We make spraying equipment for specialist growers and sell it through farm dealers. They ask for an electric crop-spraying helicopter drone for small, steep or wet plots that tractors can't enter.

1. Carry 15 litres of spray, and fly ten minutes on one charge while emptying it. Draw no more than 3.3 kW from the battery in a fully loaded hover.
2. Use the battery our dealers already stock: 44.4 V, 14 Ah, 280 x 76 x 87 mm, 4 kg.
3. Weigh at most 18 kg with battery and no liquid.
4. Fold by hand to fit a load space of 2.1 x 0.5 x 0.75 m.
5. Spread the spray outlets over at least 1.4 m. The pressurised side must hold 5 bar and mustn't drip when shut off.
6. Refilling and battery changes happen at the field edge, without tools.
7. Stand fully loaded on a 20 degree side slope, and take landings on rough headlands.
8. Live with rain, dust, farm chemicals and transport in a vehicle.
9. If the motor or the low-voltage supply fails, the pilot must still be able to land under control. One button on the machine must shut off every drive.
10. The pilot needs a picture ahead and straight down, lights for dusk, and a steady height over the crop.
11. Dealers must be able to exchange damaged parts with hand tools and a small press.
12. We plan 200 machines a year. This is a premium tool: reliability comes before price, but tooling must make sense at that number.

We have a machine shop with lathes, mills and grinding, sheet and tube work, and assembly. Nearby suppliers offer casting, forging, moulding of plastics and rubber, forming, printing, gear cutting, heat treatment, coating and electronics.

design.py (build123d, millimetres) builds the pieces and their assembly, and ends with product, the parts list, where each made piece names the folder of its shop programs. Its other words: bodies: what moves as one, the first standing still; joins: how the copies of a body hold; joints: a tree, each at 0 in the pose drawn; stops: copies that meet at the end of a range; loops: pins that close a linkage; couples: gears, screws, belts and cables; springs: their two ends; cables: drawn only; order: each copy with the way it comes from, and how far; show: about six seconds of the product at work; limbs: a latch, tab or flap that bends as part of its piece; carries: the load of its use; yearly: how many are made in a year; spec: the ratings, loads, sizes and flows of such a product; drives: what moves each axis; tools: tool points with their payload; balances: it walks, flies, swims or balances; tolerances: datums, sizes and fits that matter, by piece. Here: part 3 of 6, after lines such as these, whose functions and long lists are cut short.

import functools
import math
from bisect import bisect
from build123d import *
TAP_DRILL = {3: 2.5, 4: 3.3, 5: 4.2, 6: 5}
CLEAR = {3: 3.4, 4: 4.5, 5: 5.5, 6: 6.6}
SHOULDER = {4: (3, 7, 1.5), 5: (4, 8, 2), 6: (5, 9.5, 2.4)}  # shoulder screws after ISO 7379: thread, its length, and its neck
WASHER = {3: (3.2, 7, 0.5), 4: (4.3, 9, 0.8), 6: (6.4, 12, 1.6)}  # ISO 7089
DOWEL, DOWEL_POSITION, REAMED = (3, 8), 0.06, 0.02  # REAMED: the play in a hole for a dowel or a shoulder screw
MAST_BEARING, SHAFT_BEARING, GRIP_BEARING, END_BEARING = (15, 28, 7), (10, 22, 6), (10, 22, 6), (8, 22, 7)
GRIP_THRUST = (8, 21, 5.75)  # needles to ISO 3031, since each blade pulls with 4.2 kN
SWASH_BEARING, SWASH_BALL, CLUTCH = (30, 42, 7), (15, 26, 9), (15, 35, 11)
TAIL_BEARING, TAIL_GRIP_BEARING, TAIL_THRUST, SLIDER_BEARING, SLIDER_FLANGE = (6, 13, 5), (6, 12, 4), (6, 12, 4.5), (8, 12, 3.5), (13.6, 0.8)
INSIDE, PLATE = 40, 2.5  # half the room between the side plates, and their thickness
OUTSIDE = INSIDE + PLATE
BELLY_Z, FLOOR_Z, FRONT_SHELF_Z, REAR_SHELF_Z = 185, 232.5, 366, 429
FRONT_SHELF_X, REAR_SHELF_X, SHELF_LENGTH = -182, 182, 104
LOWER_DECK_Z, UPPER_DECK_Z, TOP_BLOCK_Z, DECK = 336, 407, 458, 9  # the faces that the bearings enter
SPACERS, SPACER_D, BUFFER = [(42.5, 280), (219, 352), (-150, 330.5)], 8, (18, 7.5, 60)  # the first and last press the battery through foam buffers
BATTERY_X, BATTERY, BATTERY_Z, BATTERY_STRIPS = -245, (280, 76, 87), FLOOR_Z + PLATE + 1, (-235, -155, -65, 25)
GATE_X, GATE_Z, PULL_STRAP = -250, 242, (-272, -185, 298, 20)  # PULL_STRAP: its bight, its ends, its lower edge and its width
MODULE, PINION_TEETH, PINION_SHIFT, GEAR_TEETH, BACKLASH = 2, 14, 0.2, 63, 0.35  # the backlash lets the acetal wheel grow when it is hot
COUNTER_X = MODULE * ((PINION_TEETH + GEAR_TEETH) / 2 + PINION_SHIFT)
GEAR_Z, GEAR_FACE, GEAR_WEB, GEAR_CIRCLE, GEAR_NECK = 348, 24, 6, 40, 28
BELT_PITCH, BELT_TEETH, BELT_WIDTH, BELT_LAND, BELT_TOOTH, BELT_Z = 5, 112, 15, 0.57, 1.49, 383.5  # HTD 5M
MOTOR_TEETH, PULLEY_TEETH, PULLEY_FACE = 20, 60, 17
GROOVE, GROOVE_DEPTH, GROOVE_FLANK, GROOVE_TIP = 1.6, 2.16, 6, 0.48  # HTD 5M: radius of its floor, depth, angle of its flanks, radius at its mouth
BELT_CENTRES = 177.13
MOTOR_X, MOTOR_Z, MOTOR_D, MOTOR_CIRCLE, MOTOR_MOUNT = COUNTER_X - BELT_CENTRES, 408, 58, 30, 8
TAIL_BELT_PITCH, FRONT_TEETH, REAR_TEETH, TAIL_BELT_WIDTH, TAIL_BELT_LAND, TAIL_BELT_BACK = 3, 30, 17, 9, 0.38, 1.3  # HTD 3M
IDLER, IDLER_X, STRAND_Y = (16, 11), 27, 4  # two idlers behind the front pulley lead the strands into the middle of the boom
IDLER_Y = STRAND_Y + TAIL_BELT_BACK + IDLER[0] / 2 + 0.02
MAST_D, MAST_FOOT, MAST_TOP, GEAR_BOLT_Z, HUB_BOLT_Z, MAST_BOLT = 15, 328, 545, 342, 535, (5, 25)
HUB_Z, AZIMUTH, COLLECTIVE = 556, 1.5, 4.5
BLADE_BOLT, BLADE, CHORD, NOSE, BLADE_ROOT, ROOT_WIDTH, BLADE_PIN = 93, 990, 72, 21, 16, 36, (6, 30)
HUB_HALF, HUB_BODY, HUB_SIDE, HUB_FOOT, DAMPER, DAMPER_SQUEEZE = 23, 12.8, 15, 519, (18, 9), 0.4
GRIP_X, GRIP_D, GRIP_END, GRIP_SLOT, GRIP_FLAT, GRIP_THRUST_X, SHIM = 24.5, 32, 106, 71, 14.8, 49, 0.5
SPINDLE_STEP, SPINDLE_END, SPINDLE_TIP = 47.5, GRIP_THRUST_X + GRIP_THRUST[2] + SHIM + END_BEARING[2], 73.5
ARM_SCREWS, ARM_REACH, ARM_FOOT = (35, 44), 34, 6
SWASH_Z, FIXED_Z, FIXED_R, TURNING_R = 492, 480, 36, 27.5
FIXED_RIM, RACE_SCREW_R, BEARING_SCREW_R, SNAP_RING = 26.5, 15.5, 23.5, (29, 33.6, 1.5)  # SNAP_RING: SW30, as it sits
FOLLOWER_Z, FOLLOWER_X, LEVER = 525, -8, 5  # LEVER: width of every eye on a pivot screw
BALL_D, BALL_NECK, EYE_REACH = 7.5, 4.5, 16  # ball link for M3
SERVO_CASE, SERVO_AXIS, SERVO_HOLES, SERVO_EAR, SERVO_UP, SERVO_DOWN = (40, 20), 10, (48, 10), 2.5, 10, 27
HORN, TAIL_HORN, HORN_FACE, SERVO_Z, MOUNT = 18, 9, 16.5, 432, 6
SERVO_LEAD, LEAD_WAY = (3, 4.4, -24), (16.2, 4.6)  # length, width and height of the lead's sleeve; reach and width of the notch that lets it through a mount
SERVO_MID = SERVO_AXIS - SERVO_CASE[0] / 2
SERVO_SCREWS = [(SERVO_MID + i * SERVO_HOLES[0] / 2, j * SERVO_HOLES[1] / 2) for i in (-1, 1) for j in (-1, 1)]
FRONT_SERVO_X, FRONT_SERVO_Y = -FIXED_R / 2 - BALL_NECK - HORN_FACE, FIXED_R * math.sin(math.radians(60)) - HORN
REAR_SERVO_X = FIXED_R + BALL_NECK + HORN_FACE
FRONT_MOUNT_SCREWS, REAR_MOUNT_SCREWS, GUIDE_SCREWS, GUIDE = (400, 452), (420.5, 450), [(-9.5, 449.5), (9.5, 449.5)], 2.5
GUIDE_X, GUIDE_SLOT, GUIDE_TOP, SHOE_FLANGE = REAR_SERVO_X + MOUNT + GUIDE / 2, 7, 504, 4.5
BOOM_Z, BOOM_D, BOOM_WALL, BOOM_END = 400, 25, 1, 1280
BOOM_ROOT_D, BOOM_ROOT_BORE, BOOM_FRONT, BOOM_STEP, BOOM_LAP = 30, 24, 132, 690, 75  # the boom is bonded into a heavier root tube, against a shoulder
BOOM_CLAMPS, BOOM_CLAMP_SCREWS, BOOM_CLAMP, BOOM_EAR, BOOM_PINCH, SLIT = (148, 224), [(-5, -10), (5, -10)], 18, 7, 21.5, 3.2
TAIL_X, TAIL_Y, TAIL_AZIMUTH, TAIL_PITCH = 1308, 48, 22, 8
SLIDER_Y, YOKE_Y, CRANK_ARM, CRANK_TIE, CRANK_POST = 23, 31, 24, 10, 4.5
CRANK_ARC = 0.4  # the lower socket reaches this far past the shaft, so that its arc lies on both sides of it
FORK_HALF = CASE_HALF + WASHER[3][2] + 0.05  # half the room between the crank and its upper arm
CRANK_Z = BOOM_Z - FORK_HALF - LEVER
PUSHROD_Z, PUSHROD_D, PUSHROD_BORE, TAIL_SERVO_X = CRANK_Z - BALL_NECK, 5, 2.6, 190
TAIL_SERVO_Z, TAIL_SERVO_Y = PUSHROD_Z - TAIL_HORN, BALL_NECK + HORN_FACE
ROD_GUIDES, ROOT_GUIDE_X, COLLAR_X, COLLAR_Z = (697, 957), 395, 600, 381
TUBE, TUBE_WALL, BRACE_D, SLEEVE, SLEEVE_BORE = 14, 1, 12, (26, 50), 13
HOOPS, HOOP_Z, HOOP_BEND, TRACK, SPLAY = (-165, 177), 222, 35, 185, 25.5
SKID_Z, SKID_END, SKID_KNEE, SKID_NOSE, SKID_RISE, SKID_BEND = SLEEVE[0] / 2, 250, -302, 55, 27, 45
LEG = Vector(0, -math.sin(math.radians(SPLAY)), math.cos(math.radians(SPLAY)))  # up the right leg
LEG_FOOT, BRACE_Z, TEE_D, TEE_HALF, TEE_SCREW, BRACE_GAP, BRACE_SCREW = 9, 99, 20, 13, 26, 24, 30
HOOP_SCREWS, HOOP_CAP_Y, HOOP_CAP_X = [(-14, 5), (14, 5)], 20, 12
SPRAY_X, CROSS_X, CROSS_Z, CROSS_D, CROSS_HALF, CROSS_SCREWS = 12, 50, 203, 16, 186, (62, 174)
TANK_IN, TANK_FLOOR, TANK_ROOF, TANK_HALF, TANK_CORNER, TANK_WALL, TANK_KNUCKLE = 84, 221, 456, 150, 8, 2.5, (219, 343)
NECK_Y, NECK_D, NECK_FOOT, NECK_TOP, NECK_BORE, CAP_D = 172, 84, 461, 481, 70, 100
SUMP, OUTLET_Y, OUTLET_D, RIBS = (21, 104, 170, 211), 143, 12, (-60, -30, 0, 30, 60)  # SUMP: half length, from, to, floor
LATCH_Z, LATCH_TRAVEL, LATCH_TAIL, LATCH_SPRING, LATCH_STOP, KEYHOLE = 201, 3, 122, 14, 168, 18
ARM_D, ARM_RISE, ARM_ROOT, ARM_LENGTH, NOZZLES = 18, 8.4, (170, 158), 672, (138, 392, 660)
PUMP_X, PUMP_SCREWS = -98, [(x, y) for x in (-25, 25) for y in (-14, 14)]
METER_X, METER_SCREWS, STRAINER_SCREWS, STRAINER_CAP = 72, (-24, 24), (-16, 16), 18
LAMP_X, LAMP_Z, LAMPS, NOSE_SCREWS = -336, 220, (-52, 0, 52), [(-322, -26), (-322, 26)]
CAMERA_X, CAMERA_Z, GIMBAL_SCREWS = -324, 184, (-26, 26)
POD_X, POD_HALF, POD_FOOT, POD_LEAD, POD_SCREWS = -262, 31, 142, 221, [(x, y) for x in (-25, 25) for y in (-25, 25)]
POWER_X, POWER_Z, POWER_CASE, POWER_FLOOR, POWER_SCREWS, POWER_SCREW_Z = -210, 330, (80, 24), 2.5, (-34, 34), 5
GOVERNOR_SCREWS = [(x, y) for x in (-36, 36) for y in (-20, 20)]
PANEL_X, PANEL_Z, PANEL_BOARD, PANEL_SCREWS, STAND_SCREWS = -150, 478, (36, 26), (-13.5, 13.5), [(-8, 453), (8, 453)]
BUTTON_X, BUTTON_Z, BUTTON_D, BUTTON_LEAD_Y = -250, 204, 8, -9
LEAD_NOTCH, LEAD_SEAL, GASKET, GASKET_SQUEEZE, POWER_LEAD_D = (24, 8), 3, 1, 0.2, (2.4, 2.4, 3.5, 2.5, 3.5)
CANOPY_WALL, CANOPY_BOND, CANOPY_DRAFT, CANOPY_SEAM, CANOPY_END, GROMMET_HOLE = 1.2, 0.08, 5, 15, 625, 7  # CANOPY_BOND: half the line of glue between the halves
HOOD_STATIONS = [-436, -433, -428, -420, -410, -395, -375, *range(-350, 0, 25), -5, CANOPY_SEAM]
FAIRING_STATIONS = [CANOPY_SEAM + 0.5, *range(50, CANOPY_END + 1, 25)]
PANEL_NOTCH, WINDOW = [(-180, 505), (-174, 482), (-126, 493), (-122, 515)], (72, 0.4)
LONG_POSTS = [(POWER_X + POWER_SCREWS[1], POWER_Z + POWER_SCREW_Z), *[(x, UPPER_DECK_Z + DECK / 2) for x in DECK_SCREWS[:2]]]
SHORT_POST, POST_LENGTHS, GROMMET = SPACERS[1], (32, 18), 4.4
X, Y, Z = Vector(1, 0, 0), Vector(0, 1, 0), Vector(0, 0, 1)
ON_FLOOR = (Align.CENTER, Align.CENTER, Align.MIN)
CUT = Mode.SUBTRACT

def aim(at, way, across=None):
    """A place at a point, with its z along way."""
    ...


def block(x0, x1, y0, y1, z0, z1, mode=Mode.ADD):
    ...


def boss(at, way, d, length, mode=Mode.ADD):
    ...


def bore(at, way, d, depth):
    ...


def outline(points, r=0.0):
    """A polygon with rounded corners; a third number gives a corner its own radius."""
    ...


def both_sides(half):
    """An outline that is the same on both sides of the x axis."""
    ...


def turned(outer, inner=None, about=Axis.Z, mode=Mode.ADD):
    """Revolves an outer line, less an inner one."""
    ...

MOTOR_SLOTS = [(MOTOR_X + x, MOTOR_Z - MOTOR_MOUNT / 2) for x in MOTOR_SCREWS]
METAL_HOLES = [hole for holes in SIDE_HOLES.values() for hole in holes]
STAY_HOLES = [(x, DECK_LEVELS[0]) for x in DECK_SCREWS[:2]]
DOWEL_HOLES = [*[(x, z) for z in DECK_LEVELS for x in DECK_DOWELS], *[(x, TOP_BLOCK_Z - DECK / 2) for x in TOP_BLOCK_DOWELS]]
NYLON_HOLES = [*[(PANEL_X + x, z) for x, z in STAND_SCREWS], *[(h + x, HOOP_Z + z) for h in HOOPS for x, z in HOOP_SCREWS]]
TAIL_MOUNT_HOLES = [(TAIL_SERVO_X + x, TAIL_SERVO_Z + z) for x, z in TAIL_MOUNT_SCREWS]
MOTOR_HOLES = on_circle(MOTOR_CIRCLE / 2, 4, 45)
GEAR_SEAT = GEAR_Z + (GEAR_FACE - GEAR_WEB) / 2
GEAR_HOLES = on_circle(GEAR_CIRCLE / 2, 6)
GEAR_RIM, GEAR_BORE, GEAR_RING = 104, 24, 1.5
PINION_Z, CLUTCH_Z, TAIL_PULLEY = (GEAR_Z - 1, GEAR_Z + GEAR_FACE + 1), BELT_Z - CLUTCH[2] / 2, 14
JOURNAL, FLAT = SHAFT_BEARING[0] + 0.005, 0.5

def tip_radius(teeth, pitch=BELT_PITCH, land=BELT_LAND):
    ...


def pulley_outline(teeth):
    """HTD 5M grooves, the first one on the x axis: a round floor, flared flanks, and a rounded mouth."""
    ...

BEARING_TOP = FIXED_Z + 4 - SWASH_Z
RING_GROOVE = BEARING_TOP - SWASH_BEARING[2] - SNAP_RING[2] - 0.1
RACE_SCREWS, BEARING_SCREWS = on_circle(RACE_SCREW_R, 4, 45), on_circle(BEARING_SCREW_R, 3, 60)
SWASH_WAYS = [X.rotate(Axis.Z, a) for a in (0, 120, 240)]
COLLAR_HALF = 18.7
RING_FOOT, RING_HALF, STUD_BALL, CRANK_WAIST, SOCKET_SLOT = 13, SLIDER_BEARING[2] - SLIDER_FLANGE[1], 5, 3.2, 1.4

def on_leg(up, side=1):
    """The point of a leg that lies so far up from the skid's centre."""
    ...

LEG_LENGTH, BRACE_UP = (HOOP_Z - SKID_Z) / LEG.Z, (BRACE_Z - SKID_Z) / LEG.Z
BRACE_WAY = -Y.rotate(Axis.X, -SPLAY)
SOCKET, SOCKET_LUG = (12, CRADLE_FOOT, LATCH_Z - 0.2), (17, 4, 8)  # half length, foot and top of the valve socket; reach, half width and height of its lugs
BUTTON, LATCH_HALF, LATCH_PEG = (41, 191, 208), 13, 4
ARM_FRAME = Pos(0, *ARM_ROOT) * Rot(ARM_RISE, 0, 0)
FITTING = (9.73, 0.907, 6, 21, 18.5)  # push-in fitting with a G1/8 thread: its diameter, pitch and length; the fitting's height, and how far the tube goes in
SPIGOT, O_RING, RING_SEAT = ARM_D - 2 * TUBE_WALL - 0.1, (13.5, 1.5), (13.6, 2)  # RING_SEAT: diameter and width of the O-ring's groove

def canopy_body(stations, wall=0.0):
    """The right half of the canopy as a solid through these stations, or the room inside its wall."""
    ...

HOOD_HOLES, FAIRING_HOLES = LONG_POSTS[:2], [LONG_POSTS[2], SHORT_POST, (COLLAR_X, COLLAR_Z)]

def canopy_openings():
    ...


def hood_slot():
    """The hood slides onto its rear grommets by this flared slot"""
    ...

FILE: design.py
@functools.cache
def canopy_shell(hood):
    outer = HOOD_STATIONS if hood else FAIRING_STATIONS
    inner = [outer[0] + (CANOPY_WALL if hood else -1), *outer[1:-1], outer[-1] + 1]
    with BuildPart() as shell:
        add(canopy_body(outer))
        add(canopy_body(inner, CANOPY_WALL), mode=CUT)
        split(bisect_by=Plane.XZ.offset(-CANOPY_BOND), keep=Keep.BOTTOM)
        for opening in canopy_openings() + [outline(hood_slot())] * hood:
            extrude(Plane.XZ * opening, 100, both=True, mode=CUT)
        for x, z in HOOD_HOLES if hood else FAIRING_HOLES:
            bore((x, 0, z), Y, GROMMET_HOLE, 100)
    return shell.part


def make_right_hood():
    return canopy_shell(True)


def make_left_hood():
    return mirror(canopy_shell(True), Plane.XZ)


def make_window():
    """Clear film over the status lamps"""
    side, thick = WINDOW
    skin = max(canopy_body(HOOD_STATIONS).faces(), key=lambda face: face.area)
    half = Pos(0, 0, 0.02) * Solid.extrude((skin & Pos(PANEL_X, 0, PANEL_Z) * Box(side, side, side)).face(), Z * thick)
    return half + half.mirror(Plane.XZ)


def make_right_fairing():
    return canopy_shell(False)


def make_left_fairing():
    return mirror(canopy_shell(False), Plane.XZ)



CAP_HEAD = {3: (5.5, 3, 2.5), 4: (7, 4, 3), 5: (8.5, 5, 4), 6: (10, 6, 5)}  # diameter, height, key
SHOULDER_HEAD = {4: (7, 3, 2), 5: (9, 4, 2.5), 6: (10, 4.5, 3)}
BUTTON_HEAD = {3: (5.7, 1.65, 2), 4: (7.6, 2.2, 2.5), 5: (9.5, 2.75, 3)}
NUT = {3: (5.5, 2.4, 4), 4: (7, 3.2, 5), 5: (8, 4.7, 6.2), 6: (10, 6, 8)}  # across flats, height of the hexagon and in all


def hexagon(flats, z, height, mode=Mode.ADD):
    with BuildSketch(Plane.XY.offset(z)) as shape:
        RegularPolygon(flats / 2, 6, major_radius=False)
    extrude(shape.sketch, height, mode=mode)


@functools.cache
def make_screw(d, length, button=False):
    head, high, key = (BUTTON_HEAD if button else CAP_HEAD)[d]
    with BuildPart() as screw:
        turned([(d / 2 - 0.35, -length), (d / 2, 0.35 - length), (d / 2, 0), (head / 2, 0),
                *([(head / 2, 0.25), (head * 0.42, high * 0.6), (head * 0.26, high)] if button else [(head / 2, high - 0.3), (head / 2 - 0.3, high)])])
        hexagon(key, high * 0.45, high, CUT)
    return screw.part


def make_shoulder_screw(d, length):
    (size, reach, neck), (head, high, key) = SHOULDER[d], SHOULDER_HEAD[d]
    with BuildPart() as screw:
        turned([(size / 2 - 0.35, -length - reach), (size / 2, 0.35 - length - reach), (size / 2, -length - neck), (TAP_DRILL[size] / 2 - 0.1, -length - neck),
                (TAP_DRILL[size] / 2 - 0.1, -length), (d / 2 - 0.01, -length), (d / 2 - 0.01, 0), (head / 2, 0), (head / 2, high - 0.3), (head / 2 - 0.3, high)])
        hexagon(key, high * 0.4, high, CUT)
    return screw.part


def make_flanged_screw():
    with BuildPart() as screw:
        turned([(1.15, -5), (1.5, -4.65), (1.5, 0), (3.45, 0), (3.45, 0.6), (2.6, 0.7), (1.5, 1.65)])
        hexagon(2, 0.6, 2, CUT)
    return screw.part


@functools.cache
def make_tapping_screw(length):
    with BuildPart() as screw:
        turned([(0.9, -length), (1.45, 1 - length), (1.45, 0), (2.8, 0), (2.8, 1.3), (1.8, 2.3)])
        block(-1.4, 1.4, -0.35, 0.35, 1, 3, CUT)
        block(-0.35, 0.35, -1.4, 1.4, 1, 3, CUT)
    return screw.part


def make_sunk_screw():
    with BuildPart() as screw:
        turned([(1.2, -8), (1.5, -7.7), (1.5, -1.86), (3.36, 0)])
        hexagon(2, -1.3, 2, CUT)
    return screw.part


def make_set_screw(d, length):
    with BuildPart() as screw:
        turned([(d / 2 - 0.4, -length), (d / 2, 0.4 - length), (d / 2, 0)])
        hexagon(d / 2, -1.5, 2, CUT)
    return screw.part


def make_nut(d):
    with BuildPart() as nut:
        hexagon(NUT[d][0], 0, NUT[d][1])
        boss((0, 0, 0), Z, 0.9 * NUT[d][0], NUT[d][2])
        bore((0, 0, 0), Z, d, NUT[d][2])
    return nut.part


def make_ring(inside, outside, high):
    with BuildPart() as ring:
        Cylinder(outside / 2, high, align=ON_FLOOR)
        bore((0, 0, 0), Z, inside, high)
    return ring.part


def make_snap_ring():
    with BuildPart() as ring:
        add(make_ring(*SNAP_RING))
        block(0, SNAP_RING[1], -1.5, 1.5, 0, SNAP_RING[2], CUT)
    return ring.part


def make_o_ring():
    """As it lies in its groove before the tube squeezes it."""
    with BuildPart() as ring:
        Torus((RING_SEAT[0] + O_RING[1]) / 2, O_RING[1] / 2)
    return ring.part


def make_dowel():
    with BuildPart() as dowel:
        Cylinder(DOWEL[0] / 2, DOWEL[1], align=ON_FLOOR)
        chamfer(dowel.edges().filter_by(GeomType.CIRCLE), 0.3)
    return dowel.part


def make_stud(length):
    with BuildPart() as stud:
        boss((0, 0, 0), -Z, 3, length)
    return stud.part


def make_insert():
    with BuildPart() as insert:
        turned([(2, -6), (2, 0)], [(1.5, -6), (1.5, 0)])
    return insert.part


def make_pivot_screw():
    with BuildPart() as screw:
        turned([(1.2, -LEVER - 4.6), (1.5, -LEVER - 4.3), (1.5, -LEVER - 0.1), (1.99, -LEVER - 0.1), (1.99, 0), (3.25, 0), (3.25, 2.2), (3, 2.5)])
        hexagon(2, 1, 2, CUT)
    return screw.part


def make_thumb_screw():
    with BuildPart() as screw:
        turned([(1.5, -8), (1.5, 0), (3, 0), (3, 4), (6, 4), (6, 8)])
    return screw.part


def make_hood_screw():
    with BuildPart() as screw:
        turned([(1.2, -10), (1.5, -9.7), (1.5, 0), (6, 0), (6, 2.2), (5.7, 2.5)])
    return screw.part


def make_standoff(length):
    with BuildPart() as post:
        hexagon(5.5, 0, length)
        boss((0, 0, 0), -Z, 3, 8)
        bore((0, 0, length), -Z, 3, 8)
    return post.part


def make_grommet():
    with BuildPart() as grommet:
        turned([(5, 0), (5, 1.5), (GROMMET_HOLE / 2, 1.5), (GROMMET_HOLE / 2, GROMMET - 1.5), (5, GROMMET - 1.5), (5, GROMMET)], [(1.55, 0), (1.55, GROMMET)])
    return grommet.part


def make_rivet_nut():
    with BuildPart() as nut:
        turned([(3.55, -14), (3.55, 0), (5, 0), (5, 1)], [(0, -14), (0, -12), (2.5, -12), (2.5, 1)])
    return nut.part


def make_tube_plug():
    with BuildPart() as plug:
        turned([(5.2, -10), (6.03, -8), (6.03, 0), (7, 0), (7, 2), (5, 4)])
    return plug.part


def race(size):
    return size[0] + 0.32 * (size[1] - size[0])


def make_inner_ring(size):
    return make_ring(size[0], race(size), size[2])


def make_outer_ring(size, flange=None):
    with BuildPart() as ring:
        Cylinder(size[1] / 2, size[2], align=ON_FLOOR)
        if flange:
            Cylinder(flange[0] / 2, flange[1], align=ON_FLOOR)
        bore((0, 0, 0), Z, race(size) + 0.3, size[2])
        for z, way in ((0, Z), (size[2], -Z)):  # the seals lie below the faces
            bore((0, 0, z), way, size[0] + size[1] - race(size), 0.2)
    return ring.part


def make_thrust_washer(size):
    """The washer with the larger bore, which seats in the grip."""
    return make_ring(size[0] + 0.3, size[1], size[2] * 0.3)


def make_thrust_cage(size):
    """Balls or needles, and the washer that sits on the shaft."""
    with BuildPart() as cage:
        boss((0, 0, size[2] * 0.3), Z, size[1] - 0.3, size[2] * 0.7)
        bore((0, 0, 0), Z, size[0], size[2])
    return cage.part


def make_swash_ball():
    with BuildPart() as ball:
        Sphere(11)
        Cylinder(12, 12, mode=Mode.INTERSECT)
        Cylinder(SWASH_BALL[0] / 2 + 0.01, 12, mode=CUT)
    return ball.part


def make_swash_ball_race():
    with BuildPart() as ring:
        Cylinder(SWASH_BALL[1] / 2, SWASH_BALL[2])
        Sphere(11.03, mode=CUT)
    return ring.part


def make_link_ball():
    with BuildPart() as ball:
        Sphere(BALL_D / 2)
        Cylinder(2.2, 2 * BALL_NECK)
        Cylinder(1.52, 2 * BALL_NECK, mode=CUT)
    return ball.part


def make_link_eye():
    with BuildPart() as eye:
        boss((0, -1.5, 0), Y, 10, 3)
        block(-2.2, 2.2, -1.5, 1.5, -8, 0)
        boss((0, 0, -7), -Z, 5.4, EYE_REACH - 7)
        Sphere(BALL_D / 2 + 0.03, mode=CUT)
        bore((0, 0, -EYE_REACH), Z, 3, EYE_REACH - 7.5)
    return eye.part


STUD_REACH = FORK_HALF + LEVER / 2 - RING_FOOT


def make_ball_stud():
    with BuildPart() as stud:
        hexagon(5, 0, 2)
        turned([(1.5, -4.5), (1.5, 1), (1.3, 3), (1.3, STUD_REACH)])
        with Locations((0, 0, STUD_REACH)):
            Sphere(STUD_BALL / 2)
    return stud.part


MOTOR_PULLEY_Z = BELT_Z - PULLEY_FACE / 2 - 5.5  # its set screw


def make_motor_stator():
    with BuildPart() as stator:
        turned([(MOTOR_D / 2 - 2, 0), (MOTOR_D / 2, 2), (MOTOR_D / 2, 8), (9, 8), (9, 14), (22.5, 14), (22.5, 49), (9, 49), (9, 53)], [(4.02, 0), (4.02, 53)])
        for x, y in MOTOR_HOLES:
            bore((x, y, 0), Z, 4, 7.5)
    return stator.part


def make_motor_rotor():
    foot = MOTOR_PULLEY_Z - 5 - MOTOR_Z
    with BuildPart() as rotor:
        turned([(4, foot), (4, 53.05), (8, 53.05), (8, 55), (22.9, 55), (22.9, 9), (MOTOR_D / 2, 9), (MOTOR_D / 2, 57), (MOTOR_D / 2 - 5, 62)])
        with BuildSketch(Plane.XY.offset(54)):
            with PolarLocations(15.5, 7):  # the cover is the blower
                SlotOverall(12, 7, rotation=30)
        extrude(amount=10, mode=CUT)
        block(4 - FLAT, 5, -3, 3, foot, foot + 10, CUT)
    return rotor.part


def make_motor_pulley():
    face = PULLEY_FACE / 2
    with BuildPart() as pulley:
        turned([(11.5, -face - 9.5), (11.5, -face - 1.5), (18, -face - 1.5), (18, -face), (10, -face), (10, face), (18, face), (18, face + 1.5)])
        extrude(pulley_outline(MOTOR_TEETH), face, both=True)
        bore((0, 0, -face - 9.5), Z, 8.02, 2 * face + 11)
        bore((0, 0, MOTOR_PULLEY_Z - BELT_Z), X, 4, 12)
    return pulley.part


def make_main_belt():
    """Origin on the countershaft."""
    big, small = (n * BELT_PITCH / 2 / math.pi for n in (PULLEY_TEETH, MOTOR_TEETH))
    a = math.asin((big - small) / BELT_CENTRES)
    wrap, run = big * (math.pi / 2 + a), BELT_CENTRES * math.cos(a)

    def at(s, out):
        """So far along the pitch line from the far side of the large pulley, and so far outside it."""
        turn = min(s, wrap) / big + max(s - wrap - run, 0) / small
        centre, r = (0, big) if s <= wrap + run else (-BELT_CENTRES, small)
        straight = s - wrap if wrap < s <= wrap + run else 0
        return centre + (r + out) * math.cos(turn) - straight * math.sin(turn), (r + out) * math.sin(turn) + straight * math.cos(turn)

    with BuildPart() as belt:
        with BuildSketch():
            for out, mode in ((1.2, Mode.ADD), (0.02 - BELT_LAND, CUT)):
                p, q = at(wrap, out), at(wrap + run, out)
                with BuildLine():
                    ThreePointArc((p[0], -p[1]), (big + out, 0), p)
                    Line(p, q)
                    ThreePointArc(q, (-BELT_CENTRES - small - out, 0), (q[0], -q[1]))
                    Line((q[0], -q[1]), (p[0], -p[1]))
                make_face(mode=mode)
            teeth = [at(k * BELT_PITCH, GROOVE - GROOVE_DEPTH - BELT_LAND) for k in range(BELT_TEETH // 2 + 1)]
            with Locations(*teeth, *[(x, -y) for x, y in teeth[1:-1]]):
                Circle(BELT_TOOTH)
        extrude(amount=BELT_WIDTH / 2, both=True)
    return belt.part


def tail_tip(teeth):
    return tip_radius(teeth, TAIL_BELT_PITCH, TAIL_BELT_LAND)


def make_tail_pulley(shaft, teeth):
    half, collar, tip = TAIL_PULLEY / 2 - 0.05, shaft / 2 + 1.1, tail_tip(teeth)
    rim = max(tip + 2, 11.5)
    with BuildPart() as pulley:
        turned([(collar, -half), (collar, -6), (rim, -6), (rim, -5), (tip, -5), (tip, 5), (rim, 5), (rim, 6), (collar, 6), (collar, half)], [(shaft / 2 + 0.01, -half), (shaft / 2 + 0.01, half)])
        with BuildSketch():
            with PolarLocations(tip - 0.3, teeth):
                Circle(0.95)
        extrude(amount=5, both=True, mode=CUT)
        bore((0, 0, 0), X, 3, rim)
    return pulley.part


def make_idler_stud():
    """Origin under the deck."""
    with BuildPart() as stud:
        turned([(3.5, -IDLER[1] - 1.5), (3.5, -1.4), (4.5, -1.4), (4.5, 0), (2.5, 0), (2.5, 8)])
        hexagon(3, -IDLER[1] - 1.5, 3, CUT)
    return stud.part


def make_tail_belt():
    """Origin on the countershaft; it makes a quarter twist in the boom."""
    span, half, tip, faces = TAIL_X - COUNTER_X, TAIL_BELT_WIDTH / 2, tail_tip(FRONT_TEETH), (0.02, TAIL_BELT_BACK)
    idler = Vector(IDLER_X, IDLER_Y)
    leave = math.degrees(math.atan2(IDLER_Y, IDLER_X) + math.acos((tip + IDLER_Y - STRAND_Y) / idler.length))

    def cut(t, side):
        """The section of one strand, at a share t of its straight way from the idler to the rear pulley."""
        at = Vector(IDLER_X + (span - IDLER_X) * t, side * STRAND_Y * (1 - t), -side * tail_tip(REAR_TEETH) * t)
        return Wire.make_polygon([at + Vector(0, side * out, z).rotate(Axis.X, -90 * t) for out, z in zip((*faces, *faces[::-1]), (-half, -half, half, half))])

    with BuildPart() as belt:
        with BuildSketch():
            with BuildLine():
                ends = []
                for out in faces:
                    off = X.rotate(Axis.Z, leave) * (tip + out)
                    bend = [idler - X.rotate(Axis.Z, a) * (IDLER_Y - STRAND_Y - out) for a in (leave, (leave + 90) / 2, 90)]
                    ThreePointArc(off, (-tip - out, 0), (off.X, -off.Y))
                    for side in (1, -1):
                        Line(*[(p.X, side * p.Y) for p in (off, bend[0])])
                        ThreePointArc(*[(p.X, side * p.Y) for p in bend])
                    ends.append(bend[-1])
                for side in (1, -1):
                    Line(*[(p.X, side * p.Y) for p in ends])
            make_face()
        extrude(amount=half, both=True)
        for side in (1, -1):
            add(Solid.make_loft([cut(k / 12, side) for k in range(13)]))
        revolve(Face(cut(1, -1)), Axis((span, 0, 0), Y), 180)
    return belt.part


def make_servo_case():
    with BuildPart() as case:
        with BuildSketch(Plane.XY.offset(-SERVO_DOWN)):
            with Locations((SERVO_MID, 0)):
                RectangleRounded(*SERVO_CASE, 1.5)
        extrude(amount=SERVO_DOWN + SERVO_UP)
        with BuildSketch():
            with Locations((SERVO_MID, 0)):
                RectangleRounded(SERVO_HOLES[0] + 6.5, SERVO_CASE[1] - 1, 1.5)
            with Locations(*SERVO_SCREWS):
                Circle(1.7, mode=CUT)
        extrude(amount=SERVO_EAR)
        boss((0, 0, SERVO_UP), Z, 13, 1.6)
        block(SERVO_AXIS, SERVO_AXIS + SERVO_LEAD[0], -SERVO_LEAD[1] / 2, SERVO_LEAD[1] / 2, SERVO_LEAD[2] - 2, SERVO_LEAD[2] + 2)
        bore((0, 0, 0), Z, 6, 12)
    return case.part


def make_servo_output(reach):
    """The splined shaft with its horn and screw."""
    with BuildPart() as horn:
        turned([(2.97, 0.03), (2.97, 11.7), (4.5, 11.7), (4.5, HORN_FACE), (2.7, HORN_FACE), (2.3, HORN_FACE + 1.4)])
        with BuildSketch(Plane.XY.offset(HORN_FACE)):
            with Locations((reach / 2, 0)):
                SlotCenterToCenter(reach, 6.5)
            with Locations((reach, 0)):
                Circle(1.5, mode=CUT)
        extrude(amount=-4)
    return horn.part


def make_unit(length, width, high, screws=(), depth=7, corner=3):
    """A cased unit that stands on z = 0, with M3 threads in its foot."""
    with BuildPart() as unit:
        with BuildSketch():
            RectangleRounded(length, width, corner)
        extrude(amount=high)
        chamfer(unit.edges().group_by(Axis.Z)[-1], min(1, high / 4))
        for x, y in screws:
            bore((x, y, 0), Z, 3, depth)
    return unit.part


BATTERY_SOCKET, PILOT_CASE = 49, (62, 46, 18)
SOCKETS = [*[aim((x, side * PILOT_CASE[1] / 2, 9), side * Y, X) for side, row in ((-1, (-24, -14, -4, 6, 20)), (1, (-25.5, -16.5, -5.5, 7, 20))) for x in row],
           *[aim((-PILOT_CASE[0] / 2, y, 9), -X, Y) for y in (-14, 0, 14)]]
LEAD_PLUG, SUPPLY_PLUG, SUPPLY_SOCKETS = (7, 3.5, 4), (10, 5, 4), (7, 8)


def plug_nose(width, high, depth, mode=Mode.ADD):
    """Two cut corners key it."""
    cut = high / 4
    extrude(outline([(-width / 2, -high / 2), (width / 2, -high / 2), (width / 2, high / 2 - cut), (width / 2 - cut, high / 2), (cut - width / 2, high / 2), (-width / 2, high / 2 - cut)]),
            -depth, mode=mode)


def make_plug(width, high, depth, grip=0.04):
    with BuildPart() as plug:
        plug_nose(width + grip, high + grip, depth)
        block(-width / 2 - 0.6, width / 2 + 0.6, -high / 2 - 0.6, high / 2 + 0.6, 0, depth * 1.25)
    return plug.part


def make_battery():
    with BuildPart() as battery:
        add(make_unit(*BATTERY, corner=5))
        add(aim((-BATTERY[0] / 2, 0, BATTERY_SOCKET), -X, Y) * make_plug(20, 9, 12, 0), mode=CUT)
    return battery.part


def make_pull_strap():
    """Its ends are stuck to the pack's sides."""
    bight, ends, _, width = PULL_STRAP
    with BuildPart() as strap:
        with BuildSketch():
            for out, mode in ((0.8, Mode.ADD), (0, CUT)):
                half = BATTERY[1] / 2 + out
                add(outline(both_sides([(ends + 0.8 - out, half, 0), (BATTERY_X - 3 - out / 2, half), (bight - out, 18 + out / 2)]), 6 + out), mode=mode)
        extrude(amount=width)
    return strap.part


def make_flight_controller():
    with BuildPart() as pilot:
        add(make_unit(*PILOT_CASE))
        add([socket * make_plug(*(SUPPLY_PLUG if k in SUPPLY_SOCKETS else LEAD_PLUG), 0) for k, socket in enumerate(SOCKETS)], mode=CUT)
    return pilot.part


GOVERNOR, FAN_SCREWS = (88, 56, 26), [(x, y) for x in (-16, 16) for y in (-16, 16)]


def make_governor():
    with BuildPart() as governor:
        add(make_unit(*GOVERNOR, GOVERNOR_SCREWS))
        for y in (-24, -10, -5, 0, 5, 10, 24):
            block(-50, 25, y - 1.5, y + 1.5, GOVERNOR[2] - 7, GOVERNOR[2], CUT)
        for x, y in FAN_SCREWS:
            bore((x, y, GOVERNOR[2]), -Z, 3, 6)
    return governor.part


def make_fan():
    with BuildPart() as fan:
        with BuildSketch():
            RectangleRounded(40, 40, 3)
            Circle(19, mode=CUT)
            Circle(9)
            with PolarLocations(14, 7):
                Rectangle(13, 4, rotation=25)
            with Locations(*FAN_SCREWS):
                Circle(CLEAR[3] / 2, mode=CUT)
        extrude(amount=10)
    return fan.part


def make_antenna():
    with BuildPart() as antenna:
        turned([(20, 0), (20, 9), (15, 14)])
    return antenna.part


PORT, PORT_DEPTH = 12, 10


def push_in(at, way):
    """A push-in port for 8 tube."""
    boss(Vector(at) - way * 2, way, 12, PORT + 2)
    bore(Vector(at) - way * 6, way, 5, PORT)
    bore(Vector(at) + way * PORT, -way, 8.05, PORT_DEPTH)


def make_arm_fitting():
    """Origin on the face that it seals on."""
    d, _, reach, high, depth = FITTING
    with BuildPart() as fitting:
        turned([(d / 2 - 0.6, -reach), (d / 2, 0.6 - reach), (d / 2, 0), (6.9, 0), (6.9, high - 2.5), (5.5, high - 2.5), (5.5, high)])
        hexagon(14, 0, 5)
        bore((0, 0, -reach), Z, 6, high)
        bore((0, 0, high), -Z, 8.05, depth)
    return fitting.part


def make_power_button():
    with BuildPart() as button:
        turned([(BUTTON_D / 2, -14), (BUTTON_D / 2, 0), (5.5, 0), (5.5, 2), (3, 2), (3, 3.5)])
    return button.part


def make_cable_clip(width, high):
    """The leads run along x, through an eye of this size."""
    with BuildPart() as clip:
        block(-5, 5, -5, 5, 0, 1.6)
        block(-2, 2, -width / 2 - 0.9, width / 2 + 0.9, 0, high + 2.5)
        block(-2, 2, -width / 2, width / 2, 1.6, high + 1.6, CUT)
    return clip.part


PUMP_PORTS = [(36, y, 31) for y in (-12, 12)]


def make_pump():
    with BuildPart() as pump:
        block(-34, 34, -19, 19, 0, 6)
        boss((-36, 0, 23), X, 36, 42)
        with BuildSketch(Plane.YZ.offset(6)):
            with Locations((0, 22)):
                RectangleRounded(44, 40, 8)
        extrude(amount=30)
        for port in PUMP_PORTS:
            push_in(port, X)
        for x, y in PUMP_SCREWS:
            bore((x, y, 0), Z, 3, 6)
    return pump.part


STRAINER_Z = 15


def make_strainer():
    with BuildPart() as strainer:
        block(-13, 13, -12, 12, 0, 38)
        fillet(strainer.edges().filter_by(Axis.Z), 6)
        for side in (1, -1):
            push_in((0, side * 12, STRAINER_Z), side * Y)
        push_in((-13, -PUMP_PORTS[1][1] / 2, PUMP_PORTS[0][2]), -X)
        block(-5, 5, STRAINER_SCREWS[0] - 4, STRAINER_SCREWS[1] + 4, 0, 7)
        for y in STRAINER_SCREWS:
            bore((0, y, 0), Z, 3, 6.5)
        bore((0, 0, 0), Z, 14, 7)
        bore((0, 0, 0), Z, 12.6, 34)
    return strainer.part


def make_strainer_cap():
    """Carries the mesh, and is unscrewed by hand from under the belly."""
    with BuildPart() as cap:
        turned([(STRAINER_CAP / 2, -5), (STRAINER_CAP / 2, 0), (7, 0), (7, 6), (5.5, 6), (5.5, 28)], [(0, -5), (0, 6), (4.9, 6), (4.9, 28)])
        block(-1.5, 1.5, -8.5, 8.5, -13, -5)
    return cap.part


METER_AXIS = 11


def make_flow_meter():
    """Hangs from z = 0."""
    with BuildPart() as meter:
        block(-28, 28, -6, 6, -8, 0)
        boss((0, 0, 0), -Z, 34, 24)
        boss((-32, 0, -METER_AXIS), X, 13, 64)
        push_in((32, 0, -METER_AXIS), X)
        bore((-32, 0, -METER_AXIS), X, 8, 10)
        for x in METER_SCREWS:
            bore((x, 0, 0), -Z, 3, 6)
    return meter.part


def make_hose_tee():
    with BuildPart() as tee:
        boss((0, -8, 0), Y, 11, 16)
        boss((0, 0, 0), X, 8.04, 22)
        for side in (1, -1):
            push_in((0, side * 8, 0), side * Y)
    return tee.part


def make_tank_valve():
    """Origin under the tank's sump."""
    groove = LATCH_Z - SUMP[3]
    with BuildPart() as valve:
        turned([(6, -22), (8, -20), (8, groove - 0.6), (5.8, groove - 0.6), (5.8, groove + 5), (8, groove + 5), (8, -2), (12, -2), (12, 0), (OUTLET_D / 2 - 0.1, 0), (OUTLET_D / 2 - 0.1, TANK_WALL)],
               [(3.5, -22), (3.5, TANK_WALL)])
    return valve.part


def make_filler_neck():
    """Origin in its mouth; the spigot centres it for spin welding."""
    foot = NECK_FOOT - NECK_TOP
    with BuildPart() as neck:
        turned([(NECK_BORE / 2 - 0.2, foot - 2), (NECK_BORE / 2 - 0.2, foot), (NECK_D / 2 - 2, foot), (NECK_D / 2, foot + 2), (NECK_D / 2, 0)], [(NECK_BORE / 2 - 2, foot - 2), (NECK_BORE / 2 - 2, 0)])
    return neck.part


def make_tank_cap():
    with BuildPart() as cap:
        turned([(CAP_D / 2 - 3, -17), (CAP_D / 2 - 1, -15), (CAP_D / 2 - 1, 2), (CAP_D / 2 - 3, 4)], [(NECK_D / 2, -17), (NECK_D / 2, 0), (5, 0), (5, -8), (0.75, -8), (0.75, 4)])  # the vent's valve hangs into the neck
        with BuildSketch(Plane.XY.offset(-14)):
            with PolarLocations(CAP_D / 2 - 1.5, 24):
                Circle(1.5)
        extrude(amount=15)
    return cap.part


SOCKET_PORT = 6.5


def make_valve_socket():
    with BuildPart() as socket:
        block(-LATCH_HALF, LATCH_HALF, -SOCKET[0], SOCKET[0], 0, SOCKET[2] - SOCKET[1])
        block(-SOCKET_LUG[0], SOCKET_LUG[0], -SOCKET_LUG[1], SOCKET_LUG[1], 0, SOCKET_LUG[2])
        push_in((0, -SOCKET[0], SOCKET_PORT), -Y)
        bore((0, 0, 3), Z, 16.1, 20)
    return socket.part


VALVE_Z, NOZZLE_FOOT = -37, -60


def make_nozzle_body():
    with BuildPart() as body:
        boss((0, -11, 0), Y, 30, 22)
        block(-20, 20, -6, 6, -5, 5)
        turned([(9, NOZZLE_FOOT - 8), (9, NOZZLE_FOOT), (10, NOZZLE_FOOT), (10, -27), (8, -25), (8, -10)])
        boss((0, -12, VALVE_Z), Y, 17, 23)
        boss((0, 8.5, VALVE_Z), Y, 31, 15.5)
        boss((0, 24, VALVE_Z), Y, 16, 8)
        for side in (1, -1):
            boss((side * 16.5, 0, 5), Z, 5.5, 2.5)
        bore((0, -12, 0), Y, ARM_D, 24)
        bore((0, 0, 0), -Z, 4, 70)
    return body.part


def make_drip_valve_cap():
    with BuildPart() as cap:
        turned([(11, 0), (11, 17), (8.5, 20)], [(8, 0), (8, 8), (0, 8), (0, 20)])
        with BuildSketch():
            with PolarLocations(11.6, 10):
                Circle(1.4)
        extrude(amount=18, mode=CUT)
    return cap.part


def make_nozzle_cap():
    with BuildPart() as cap:
        turned([(9, -22), (11, -20), (11, -12), (13.5, -11), (13.5, 0)], [(6.1, -22), (6.1, -10), (9, -10), (9, 0)])
        for side in (1, -1):
            block(-2, 2, side * 12, side * 17, -11, 0)
    return cap.part


def make_nozzle_tip():
    with BuildPart() as tip:
        turned([(4, -26), (6, -24), (6, -10), (7.5, -10), (7.5, -8)], [(0.5, -26), (0.5, -23), (2, -22), (2, -8)])
        block(-0.6, 0.6, -7, 7, -26, -24, CUT)
    return tip.part


def make_headlamp():
    with BuildPart() as lamp:
        turned([(10, -12), (10, 0), (7, 2), (3, 3)])
    return lamp.part


GIMBAL_TOP = 2 * LAMP_Z - FLOOR_Z - CAMERA_Z


def make_gimbal():
    with BuildPart() as gimbal:
        block(-10, 12, -31, 31, GIMBAL_TOP - 3, GIMBAL_TOP)
        for side in (1, -1):
            block(-7, 7, side * 15, side * 20, 0, GIMBAL_TOP)
            boss((0, side * 15, 0), side * Y, 24, 7)
        bore((0, -19, 0), Y, 6.06, 38)
        for y in GIMBAL_SCREWS:
            bore((6, y, GIMBAL_TOP - 3), Z, 3.2, 3)
    return gimbal.part


def make_camera():
    with BuildPart() as camera:
        boss((0, -14.9, 0), Y, 34, 29.8)
        fillet(camera.edges().filter_by(GeomType.CIRCLE), 4)
        boss((0, -18.9, 0), Y, 6, 37.8)
        boss((0, 0, 0), -X, 18, 22)
        bore((-22, 0, 0), X, 13, 2)
    return camera.part


# Where the copies stand

def heading(place, way=Z):
    return (place * Pos(way)).position - place.position


def point(place, x=0.0, y=0.0, z=0.0):
    return (place * Pos(x, y, z)).position


def each(frames, *places):
    return [frame * place for frame in frames for place in places]


def from_outside(holes, y=OUTSIDE):
    return [aim((x, side * y, z), side * Y) for side in (-1, 1) for x, z in holes]


def along_x(x, way=1):
    return aim((x, 0, 0), way * X)


def link_eye(at, way, toward):
    up = (at - toward).normalized()
    return aim(at, up, way.cross(up))


HERE, FLIP, HALF_TURN = Location(), Rot(180, 0, 0), Rot(0, 0, 180)
ROTOR = Rot(0, 0, AZIMUTH)
HEAD = ROTOR * Pos(0, 0, HUB_Z)
HEAD_SIDES = [HEAD, HEAD * HALF_TURN]
GRIPS = each(HEAD_SIDES, Rot(-COLLECTIVE, 0, 0))
SWASH = ROTOR * Pos(0, 0, SWASH_Z)
COUNTER = Pos(COUNTER_X, 0, 0) * Rot(0, 0, 180 / PINION_TEETH - AZIMUTH * GEAR_TEETH / PINION_TEETH)
MOTOR = Pos(MOTOR_X, 0, MOTOR_Z)
DECKS = [aim((0, 0, LOWER_DECK_Z), -Z, X), Pos(0, 0, UPPER_DECK_Z)]
TOP_BLOCK = aim((0, 0, TOP_BLOCK_Z), -Z, X)
SERVOS = [aim((REAR_SERVO_X, HORN, SERVO_Z), -X, Y), *[aim((FRONT_SERVO_X, side * FRONT_SERVO_Y, SERVO_Z), X, Z) for side in (1, -1)],
          aim((TAIL_SERVO_X, TAIL_SERVO_Y, TAIL_SERVO_Z), -Y, X)]
HORNS = [aim(servo.position, heading(servo), way) for servo, way in zip(SERVOS, (-Y, Y, -Y, Z))]
CASE = Pos(TAIL_X, 0, BOOM_Z)
TAIL = aim((TAIL_X, TAIL_Y, BOOM_Z), -Y, Z.rotate(Axis.Y, TAIL_AZIMUTH))
TAIL_AXLE = aim(CASE.position, Y, heading(TAIL, -Y))
TAIL_SIDES = [TAIL, TAIL * HALF_TURN]
TAIL_GRIPS = each(TAIL_SIDES, Rot(-TAIL_PITCH, 0, 0))
SLIDE = TAIL * Pos(0, 0, TAIL_Y - SLIDER_Y)

RING = aim(SLIDE.position, Y, X * CRANK_ARC - Z * (FORK_HALF + LEVER / 2))
CRANK = Pos(TAIL_X - CRANK_ARM, SLIDER_Y, CRANK_Z)
FORK_SIDES = [Pos(TAIL_X - CRANK_ARM, SLIDER_Y, BOOM_Z) * turn for turn in (FLIP, HERE)]  # below, above
IDLERS = [Pos(COUNTER_X + IDLER_X, side * IDLER_Y, UPPER_DECK_Z) for side in (1, -1)]
MAST_BOLTS = [ROTOR * aim((0, 0, GEAR_BOLT_Z), Y, Z), ROTOR * aim((0, 0, HUB_BOLT_Z), X, Y)]
FOLLOWERS = each(HEAD_SIDES, Pos(0, 0, FOLLOWER_Z - HUB_Z))
SIDES = [Pos(SPRAY_X, 0, 0), Pos(SPRAY_X, 0, 0) * HALF_TURN]  # right, left
ARMS = each(SIDES, ARM_FRAME)
INLETS, ARM_ENDS, STAYS = each(ARMS, aim((0, 0, 0), -Y, X)), each(ARMS, aim((0, ARM_LENGTH, 0), Y)), each(SIDES, Pos(0, 0, LOWER_DECK_Z - DECK))
NOZZLE_PLACES = each(ARMS, *[Pos(0, y, 0) for y in NOZZLES])
LEG_SIDES = [Pos(x, 0, 0) * turn for x in HOOPS for turn in (HERE, HALF_TURN)]
SKIDS = [Pos(0, side * TRACK, SKID_Z) for side in (1, -1)]
SKID_TEES, BRACE_TEES = [each(LEG_SIDES, aim(on_leg(up), LEG, X)) for up in (0, BRACE_UP)]
HOOP_CAPS = [Pos(x, y, HOOP_Z) for x in HOOPS for y in (HOOP_CAP_Y, -HOOP_CAP_Y)]
BOOM_HOLDERS, GUIDES, ROOT_GUIDE = [Pos(x, 0, BOOM_Z) for x in BOOM_CLAMPS], [Pos(x, 0, BOOM_Z) for x in ROD_GUIDES], Pos(ROOT_GUIDE_X, 0, BOOM_Z)
POWER, PANEL = Pos(POWER_X, 0, POWER_Z), Pos(PANEL_X, 0, PANEL_Z)
SHELVES = [Pos(FRONT_SHELF_X, 0, FRONT_SHELF_Z), Pos(REAR_SHELF_X, 0, REAR_SHELF_Z)]
ESC, PUMP, METER = SHELVES[0] * Pos(0, 0, PLATE), Pos(PUMP_X, 0, BELLY_Z + PLATE), Pos(METER_X, 0, BELLY_Z)
STRAINER, TEE, POD = Pos(SPRAY_X, 0, BELLY_Z + PLATE), METER * Pos(-44, 0, -METER_AXIS), Pos(POD_X, 0, FLOOR_Z)
CAMERA, PILOT_UNIT, PUMP_DRIVER = Pos(CAMERA_X, 0, CAMERA_Z), SHELVES[1] * Pos(-20, 0, PLATE), Pos(118, -27, BELLY_Z + PLATE)
SWITCH, BATTERY_PLUG = POWER * aim((-POWER_CASE[0] / 2, 0, 11), -X, Y), aim((BATTERY_X, 0, BATTERY_Z + BATTERY_SOCKET), -X, Y)
PLUGS = [PILOT_UNIT * Pos(0, 0, 3) * socket for socket in SOCKETS]
FAIRING_POSTS = [*from_outside(LONG_POSTS, OUTSIDE + POST_LENGTHS[0]), *from_outside([SHORT_POST], OUTSIDE + POST_LENGTHS[1]), *from_outside([(COLLAR_X, COLLAR_Z)], COLLAR_HALF)]

# Ball links: the two ends of each, as the ball's centre and the way its screw comes from
SERVO_LINKS = [((point(horn, HORN, 0, HORN_FACE + BALL_NECK), heading(horn)), (way * FIXED_R + Z * FIXED_Z, way)) for horn, way in zip(HORNS, SWASH_WAYS)]
PITCH_LINKS = [((point(grip, 0, -ARM_REACH), heading(grip, -X)), (point(side, 0, -TURNING_R, SWASH_Z - HUB_Z), heading(side, -Y))) for grip, side in zip(GRIPS, HEAD_SIDES)]
TAIL_LINK = ((point(HORNS[3], TAIL_HORN, 0, HORN_FACE + BALL_NECK), -Y), (point(CRANK, 0, -SLIDER_Y, -BALL_NECK), -Z))
LINKS = [*SERVO_LINKS, *PITCH_LINKS, TAIL_LINK]
FOLLOWER_BALLS = [(point(side, TURNING_R, 0, SWASH_Z - HUB_Z), heading(side, X)) for side in HEAD_SIDES]
BALLS = [aim(*end) for end in [*[end for link in LINKS for end in link], *FOLLOWER_BALLS]]
SERVO_ROD, PITCH_ROD, STUD = 30, 50, 16


def rod_in(link, length):
    way = (link[0][0] - link[1][0]).normalized()
    return aim((link[0][0] + link[1][0]) / 2 + way * (length / 2), way)


def tee_sides(side):
    """Where the tees' bolts go in, or where they come out."""
    return [*each(SKID_TEES, aim((0, side * (TEE_D / 2 - 0.2), TEE_SCREW), side * Y), aim((0, side * TEE_D / 2, 0), side * Y)),
            *each(BRACE_TEES, along_x(side * TEE_D / 2, side), aim(BRACE_WAY * BRACE_SCREW + X * side * (BRACE_D / 2 + 3), side * X))]


# Cable clips on the left and the right side plate: x, z and the way the leads run
LANE = PLUGS[0].position.Z
CLIPS = {-1: [(-38, LANE, X), (76, LANE, X), (-218, 272, Z), (-218, 345, Z), (-30, 320, X), (50, 320, X)], 1: [(-38, LANE, X), (76, LANE, X), (-217, 272, Z), (-100, 392, Z)]}
INNER_CLIP_X, INNER_CLIPS = 127, (412, 358)  # these keep two leads off the main belt
BACKUP, BACKUP_CASE = aim((186, OUTSIDE, 396), Y, X), (52, 30, 18)
POWER_BUTTON, POWER_LID = aim((BUTTON_X, -POD_HALF, BUTTON_Z), -Y, X), POWER * Pos(0, 0, POWER_CASE[1] + GASKET - GASKET_SQUEEZE)
LEAD_Z = POWER_CASE[1] - LEAD_NOTCH[1] / 2
FRAME_HOLES = [hole for hole in METAL_HOLES + MOTOR_SLOTS if hole not in [*LONG_POSTS, SHORT_POST, *STAY_HOLES]]

AT = {
    "Side plate": [aim((0, y, 0), -Y, X) for y in (-INSIDE, OUTSIDE)],
    "Floor plate": [Pos(0, 0, FLOOR_Z)], "Belly plate": [Pos(0, 0, BELLY_Z)], "Shelf": SHELVES,
    "Bearing deck": DECKS, "Top bearing block": [TOP_BLOCK], "Motor mount": [MOTOR * Pos(0, 0, -MOTOR_MOUNT)],
    "Front servo mount": [aim((FRONT_SERVO_X - MOUNT, 0, SERVO_Z), X, Z)], "Rear servo mount": [aim((REAR_SERVO_X + MOUNT, 0, SERVO_Z), -X, Z)],
    "Swash guide": [aim((REAR_SERVO_X + MOUNT + GUIDE, 0, 0), -X, Z)],
    "Guide shoe": [aim((GUIDE_X, 0, FIXED_Z), X)], "Guide screw": [aim((REAR_SERVO_X + MOUNT + GUIDE, y, z), X) for y, z in GUIDE_SCREWS],
    "Frame spacer": [aim((x, 0, z), Y) for x, z in SPACERS], "Battery buffer": [aim((x, 0, z), Y) for x, z in SPACERS[::2]],
    "Frame screw": from_outside(FRAME_HOLES), "Dowel": from_outside(DOWEL_HOLES, OUTSIDE - DOWEL[1]),
    "Side screw": [*from_outside(NYLON_HOLES), *[aim((x, OUTSIDE, z), Y) for x, z in TAIL_MOUNT_HOLES]],
    "Battery": [Pos(BATTERY_X + BATTERY[0] / 2, 0, BATTERY_Z)], "Battery strip": [Pos(x, 0, FLOOR_Z + PLATE) for x in BATTERY_STRIPS], "Battery gate": [Pos(GATE_X, 0, GATE_Z)],
    "Pull strap": [Pos(0, 0, PULL_STRAP[2])],
    "Gate insert": from_outside([(GATE_X, GATE_Z)], INSIDE - 0.1), "Thumb screw": from_outside([(GATE_X, GATE_Z)]),

    "Motor stator": [MOTOR], "Motor rotor": [MOTOR], "Motor screw": [MOTOR * Pos(x, y, -MOTOR_MOUNT) * FLIP for x, y in MOTOR_HOLES],
    "Motor pulley": [Pos(MOTOR_X, 0, BELT_Z)], "Main belt": [Pos(COUNTER_X, 0, BELT_Z)],
    "Set screw": [aim((MOTOR_X + 9 - FLAT, 0, MOTOR_PULLEY_Z), X), TAIL_SIDES[1] * aim((0, TAIL_BEARING[0] / 2 - FLAT + 5, 0), Y)],
    "Pinion shaft": [COUNTER], "Drive pulley": [Pos(COUNTER_X, 0, BELT_Z)], "One-way clutch": [Pos(COUNTER_X, 0, CLUTCH_Z)],
    "Countershaft bearing outer": each(DECKS, Pos(COUNTER_X, 0, 0)), "Countershaft bearing inner": each(DECKS, Pos(COUNTER_X, 0, 0)),
    "Main gear": [ROTOR * Pos(0, 0, GEAR_Z)], "Gear hub": [ROTOR], "Gear clamp ring": [ROTOR * Pos(0, 0, GEAR_SEAT + GEAR_WEB)],
    "Gear screw": [ROTOR * Pos(x, y, GEAR_SEAT + GEAR_WEB + GEAR_RING) for x, y in GEAR_HOLES],
    "Mast": [ROTOR], "Mast sleeve": [ROTOR], "Mast bearing outer": [*DECKS, TOP_BLOCK], "Mast bearing inner": [*DECKS, TOP_BLOCK],
    "Mast bolt": each(MAST_BOLTS, Pos(0, 0, HUB_BODY)), "Mast washer": each(MAST_BOLTS, FLIP * Pos(0, 0, HUB_BODY)),
    "Mast nut": each(MAST_BOLTS, FLIP * Pos(0, 0, HUB_BODY + WASHER[4][2])),
    "Idler stud": IDLERS, "Idler roller": each(IDLERS, Pos(0, 0, BOOM_Z - UPPER_DECK_Z - IDLER[1] / 2)),
    "Front tail pulley": [COUNTER * Pos(0, 0, BOOM_Z)], "Rear tail pulley": [TAIL_AXLE], "Tail belt": [Pos(COUNTER_X, 0, BOOM_Z)],
    "Pulley screw": [COUNTER * aim((SHAFT_BEARING[0] / 2 - FLAT + 3, 0, BOOM_Z), X), TAIL_AXLE * along_x(TAIL_BEARING[0] / 2 - FLAT + 3)],

    "Swash servo case": SERVOS[:3], "Swash servo horn": HORNS[:3], "Tail servo case": SERVOS[3:], "Tail servo horn": HORNS[3:],
    "Servo screw": each(SERVOS[:3], *[Pos(x, y, SERVO_EAR) for x, y in SERVO_SCREWS]),
    "Tail servo mount": SERVOS[3:], "Tail servo screw": each(SERVOS[3:], *[Pos(x, y, SERVO_EAR) for x, y in SERVO_SCREWS]),
    "Swash ball": [SWASH], "Swash ball race": [SWASH], "Swash turning ring": [SWASH], "Swash fixed ring": [Pos(0, 0, FIXED_Z)],
    "Swash bearing outer": [SWASH * Pos(0, 0, BEARING_TOP) * FLIP], "Swash bearing inner": [SWASH * Pos(0, 0, BEARING_TOP) * FLIP],
    "Swash screw": [*[SWASH * Pos(x, y, SWASH_BALL[2] / 2) for x, y in RACE_SCREWS], *[Pos(x, y, SWASH_Z + BEARING_TOP) for x, y in BEARING_SCREWS]],
    "Snap ring": [SWASH * Pos(0, 0, RING_GROOVE + 0.1)],
    "Guide pin": [BALLS[1] * Pos(0, 0, BALL_NECK)],
    "Link ball": BALLS,
    "Link eye": [*[link_eye(*a, b[0]) for link in LINKS for a, b in (link, link[::-1])], *[link_eye(at, way, at + Z) for at, way in FOLLOWER_BALLS]],
    "Ball screw": each([BALLS[0], *BALLS[2:]], Pos(0, 0, BALL_NECK)),
    "Servo link rod": [rod_in(link, SERVO_ROD) for link in SERVO_LINKS], "Pitch link rod": [rod_in(link, PITCH_ROD) for link in PITCH_LINKS],
    "Link stud": [*[Pos(at + Z * (EYE_REACH + STUD / 2)) for at, way in FOLLOWER_BALLS], *[aim(at + way * (EYE_REACH + STUD / 2), way) for at, way in ((TAIL_LINK[0][0], X), (TAIL_LINK[1][0], -X))]],

    "Rotor hub": [HEAD], "Spindle": [HEAD * along_x(0)], "Damper": each(HEAD_SIDES, along_x(HUB_HALF - DAMPER[1])), "Damper washer": each(HEAD_SIDES, along_x(HUB_HALF)),
    "Blade grip": GRIPS, "Pitch arm": GRIPS, "Pitch arm screw": each(GRIPS, *[aim((x, 1 - GRIP_D / 2 - ARM_FOOT, 0), -Y) for x in ARM_SCREWS]),
    "Grip bearing outer": each(GRIPS, along_x(GRIP_X)), "Grip bearing inner": each(GRIPS, along_x(GRIP_X)),
    "End bearing outer": each(GRIPS, along_x(SPINDLE_END - END_BEARING[2])), "End bearing inner": each(GRIPS, along_x(SPINDLE_END - END_BEARING[2])),
    "Grip thrust washer": each(GRIPS, along_x(GRIP_THRUST_X)), "Grip thrust cage": each(GRIPS, along_x(GRIP_THRUST_X)), "Grip shim": each(GRIPS, along_x(GRIP_THRUST_X + GRIP_THRUST[2])),
    "Spindle washer": each(GRIPS, along_x(SPINDLE_END)), "Spindle nut": each(GRIPS, along_x(SPINDLE_END + WASHER[6][2])),
    "Main blade": each(GRIPS, Pos(BLADE_BOLT, 0, 0)), "Blade bolt": each(GRIPS, Pos(BLADE_BOLT, 0, GRIP_FLAT)),
    "Blade washer": each(GRIPS, Pos(BLADE_BOLT, 0, -GRIP_FLAT) * FLIP), "Blade nut": each(GRIPS, Pos(BLADE_BOLT, 0, -GRIP_FLAT - WASHER[6][2]) * FLIP),
    "Follower arm": FOLLOWERS, "Follower knuckle": each(FOLLOWERS, aim((TURNING_R, 0, 0), Y, Z)),
    "Follower screw": each(FOLLOWERS, aim((FOLLOWER_X, HUB_SIDE + LEVER + 0.1, 0), Y), aim((TURNING_R, -LEVER / 2 - 0.05, 0), -Y)),

    "Boom root": [Pos(BOOM_FRONT, 0, BOOM_Z)], "Tail boom": [Pos(BOOM_STEP - BOOM_LAP, 0, BOOM_Z)], "Boom clamp": BOOM_HOLDERS,
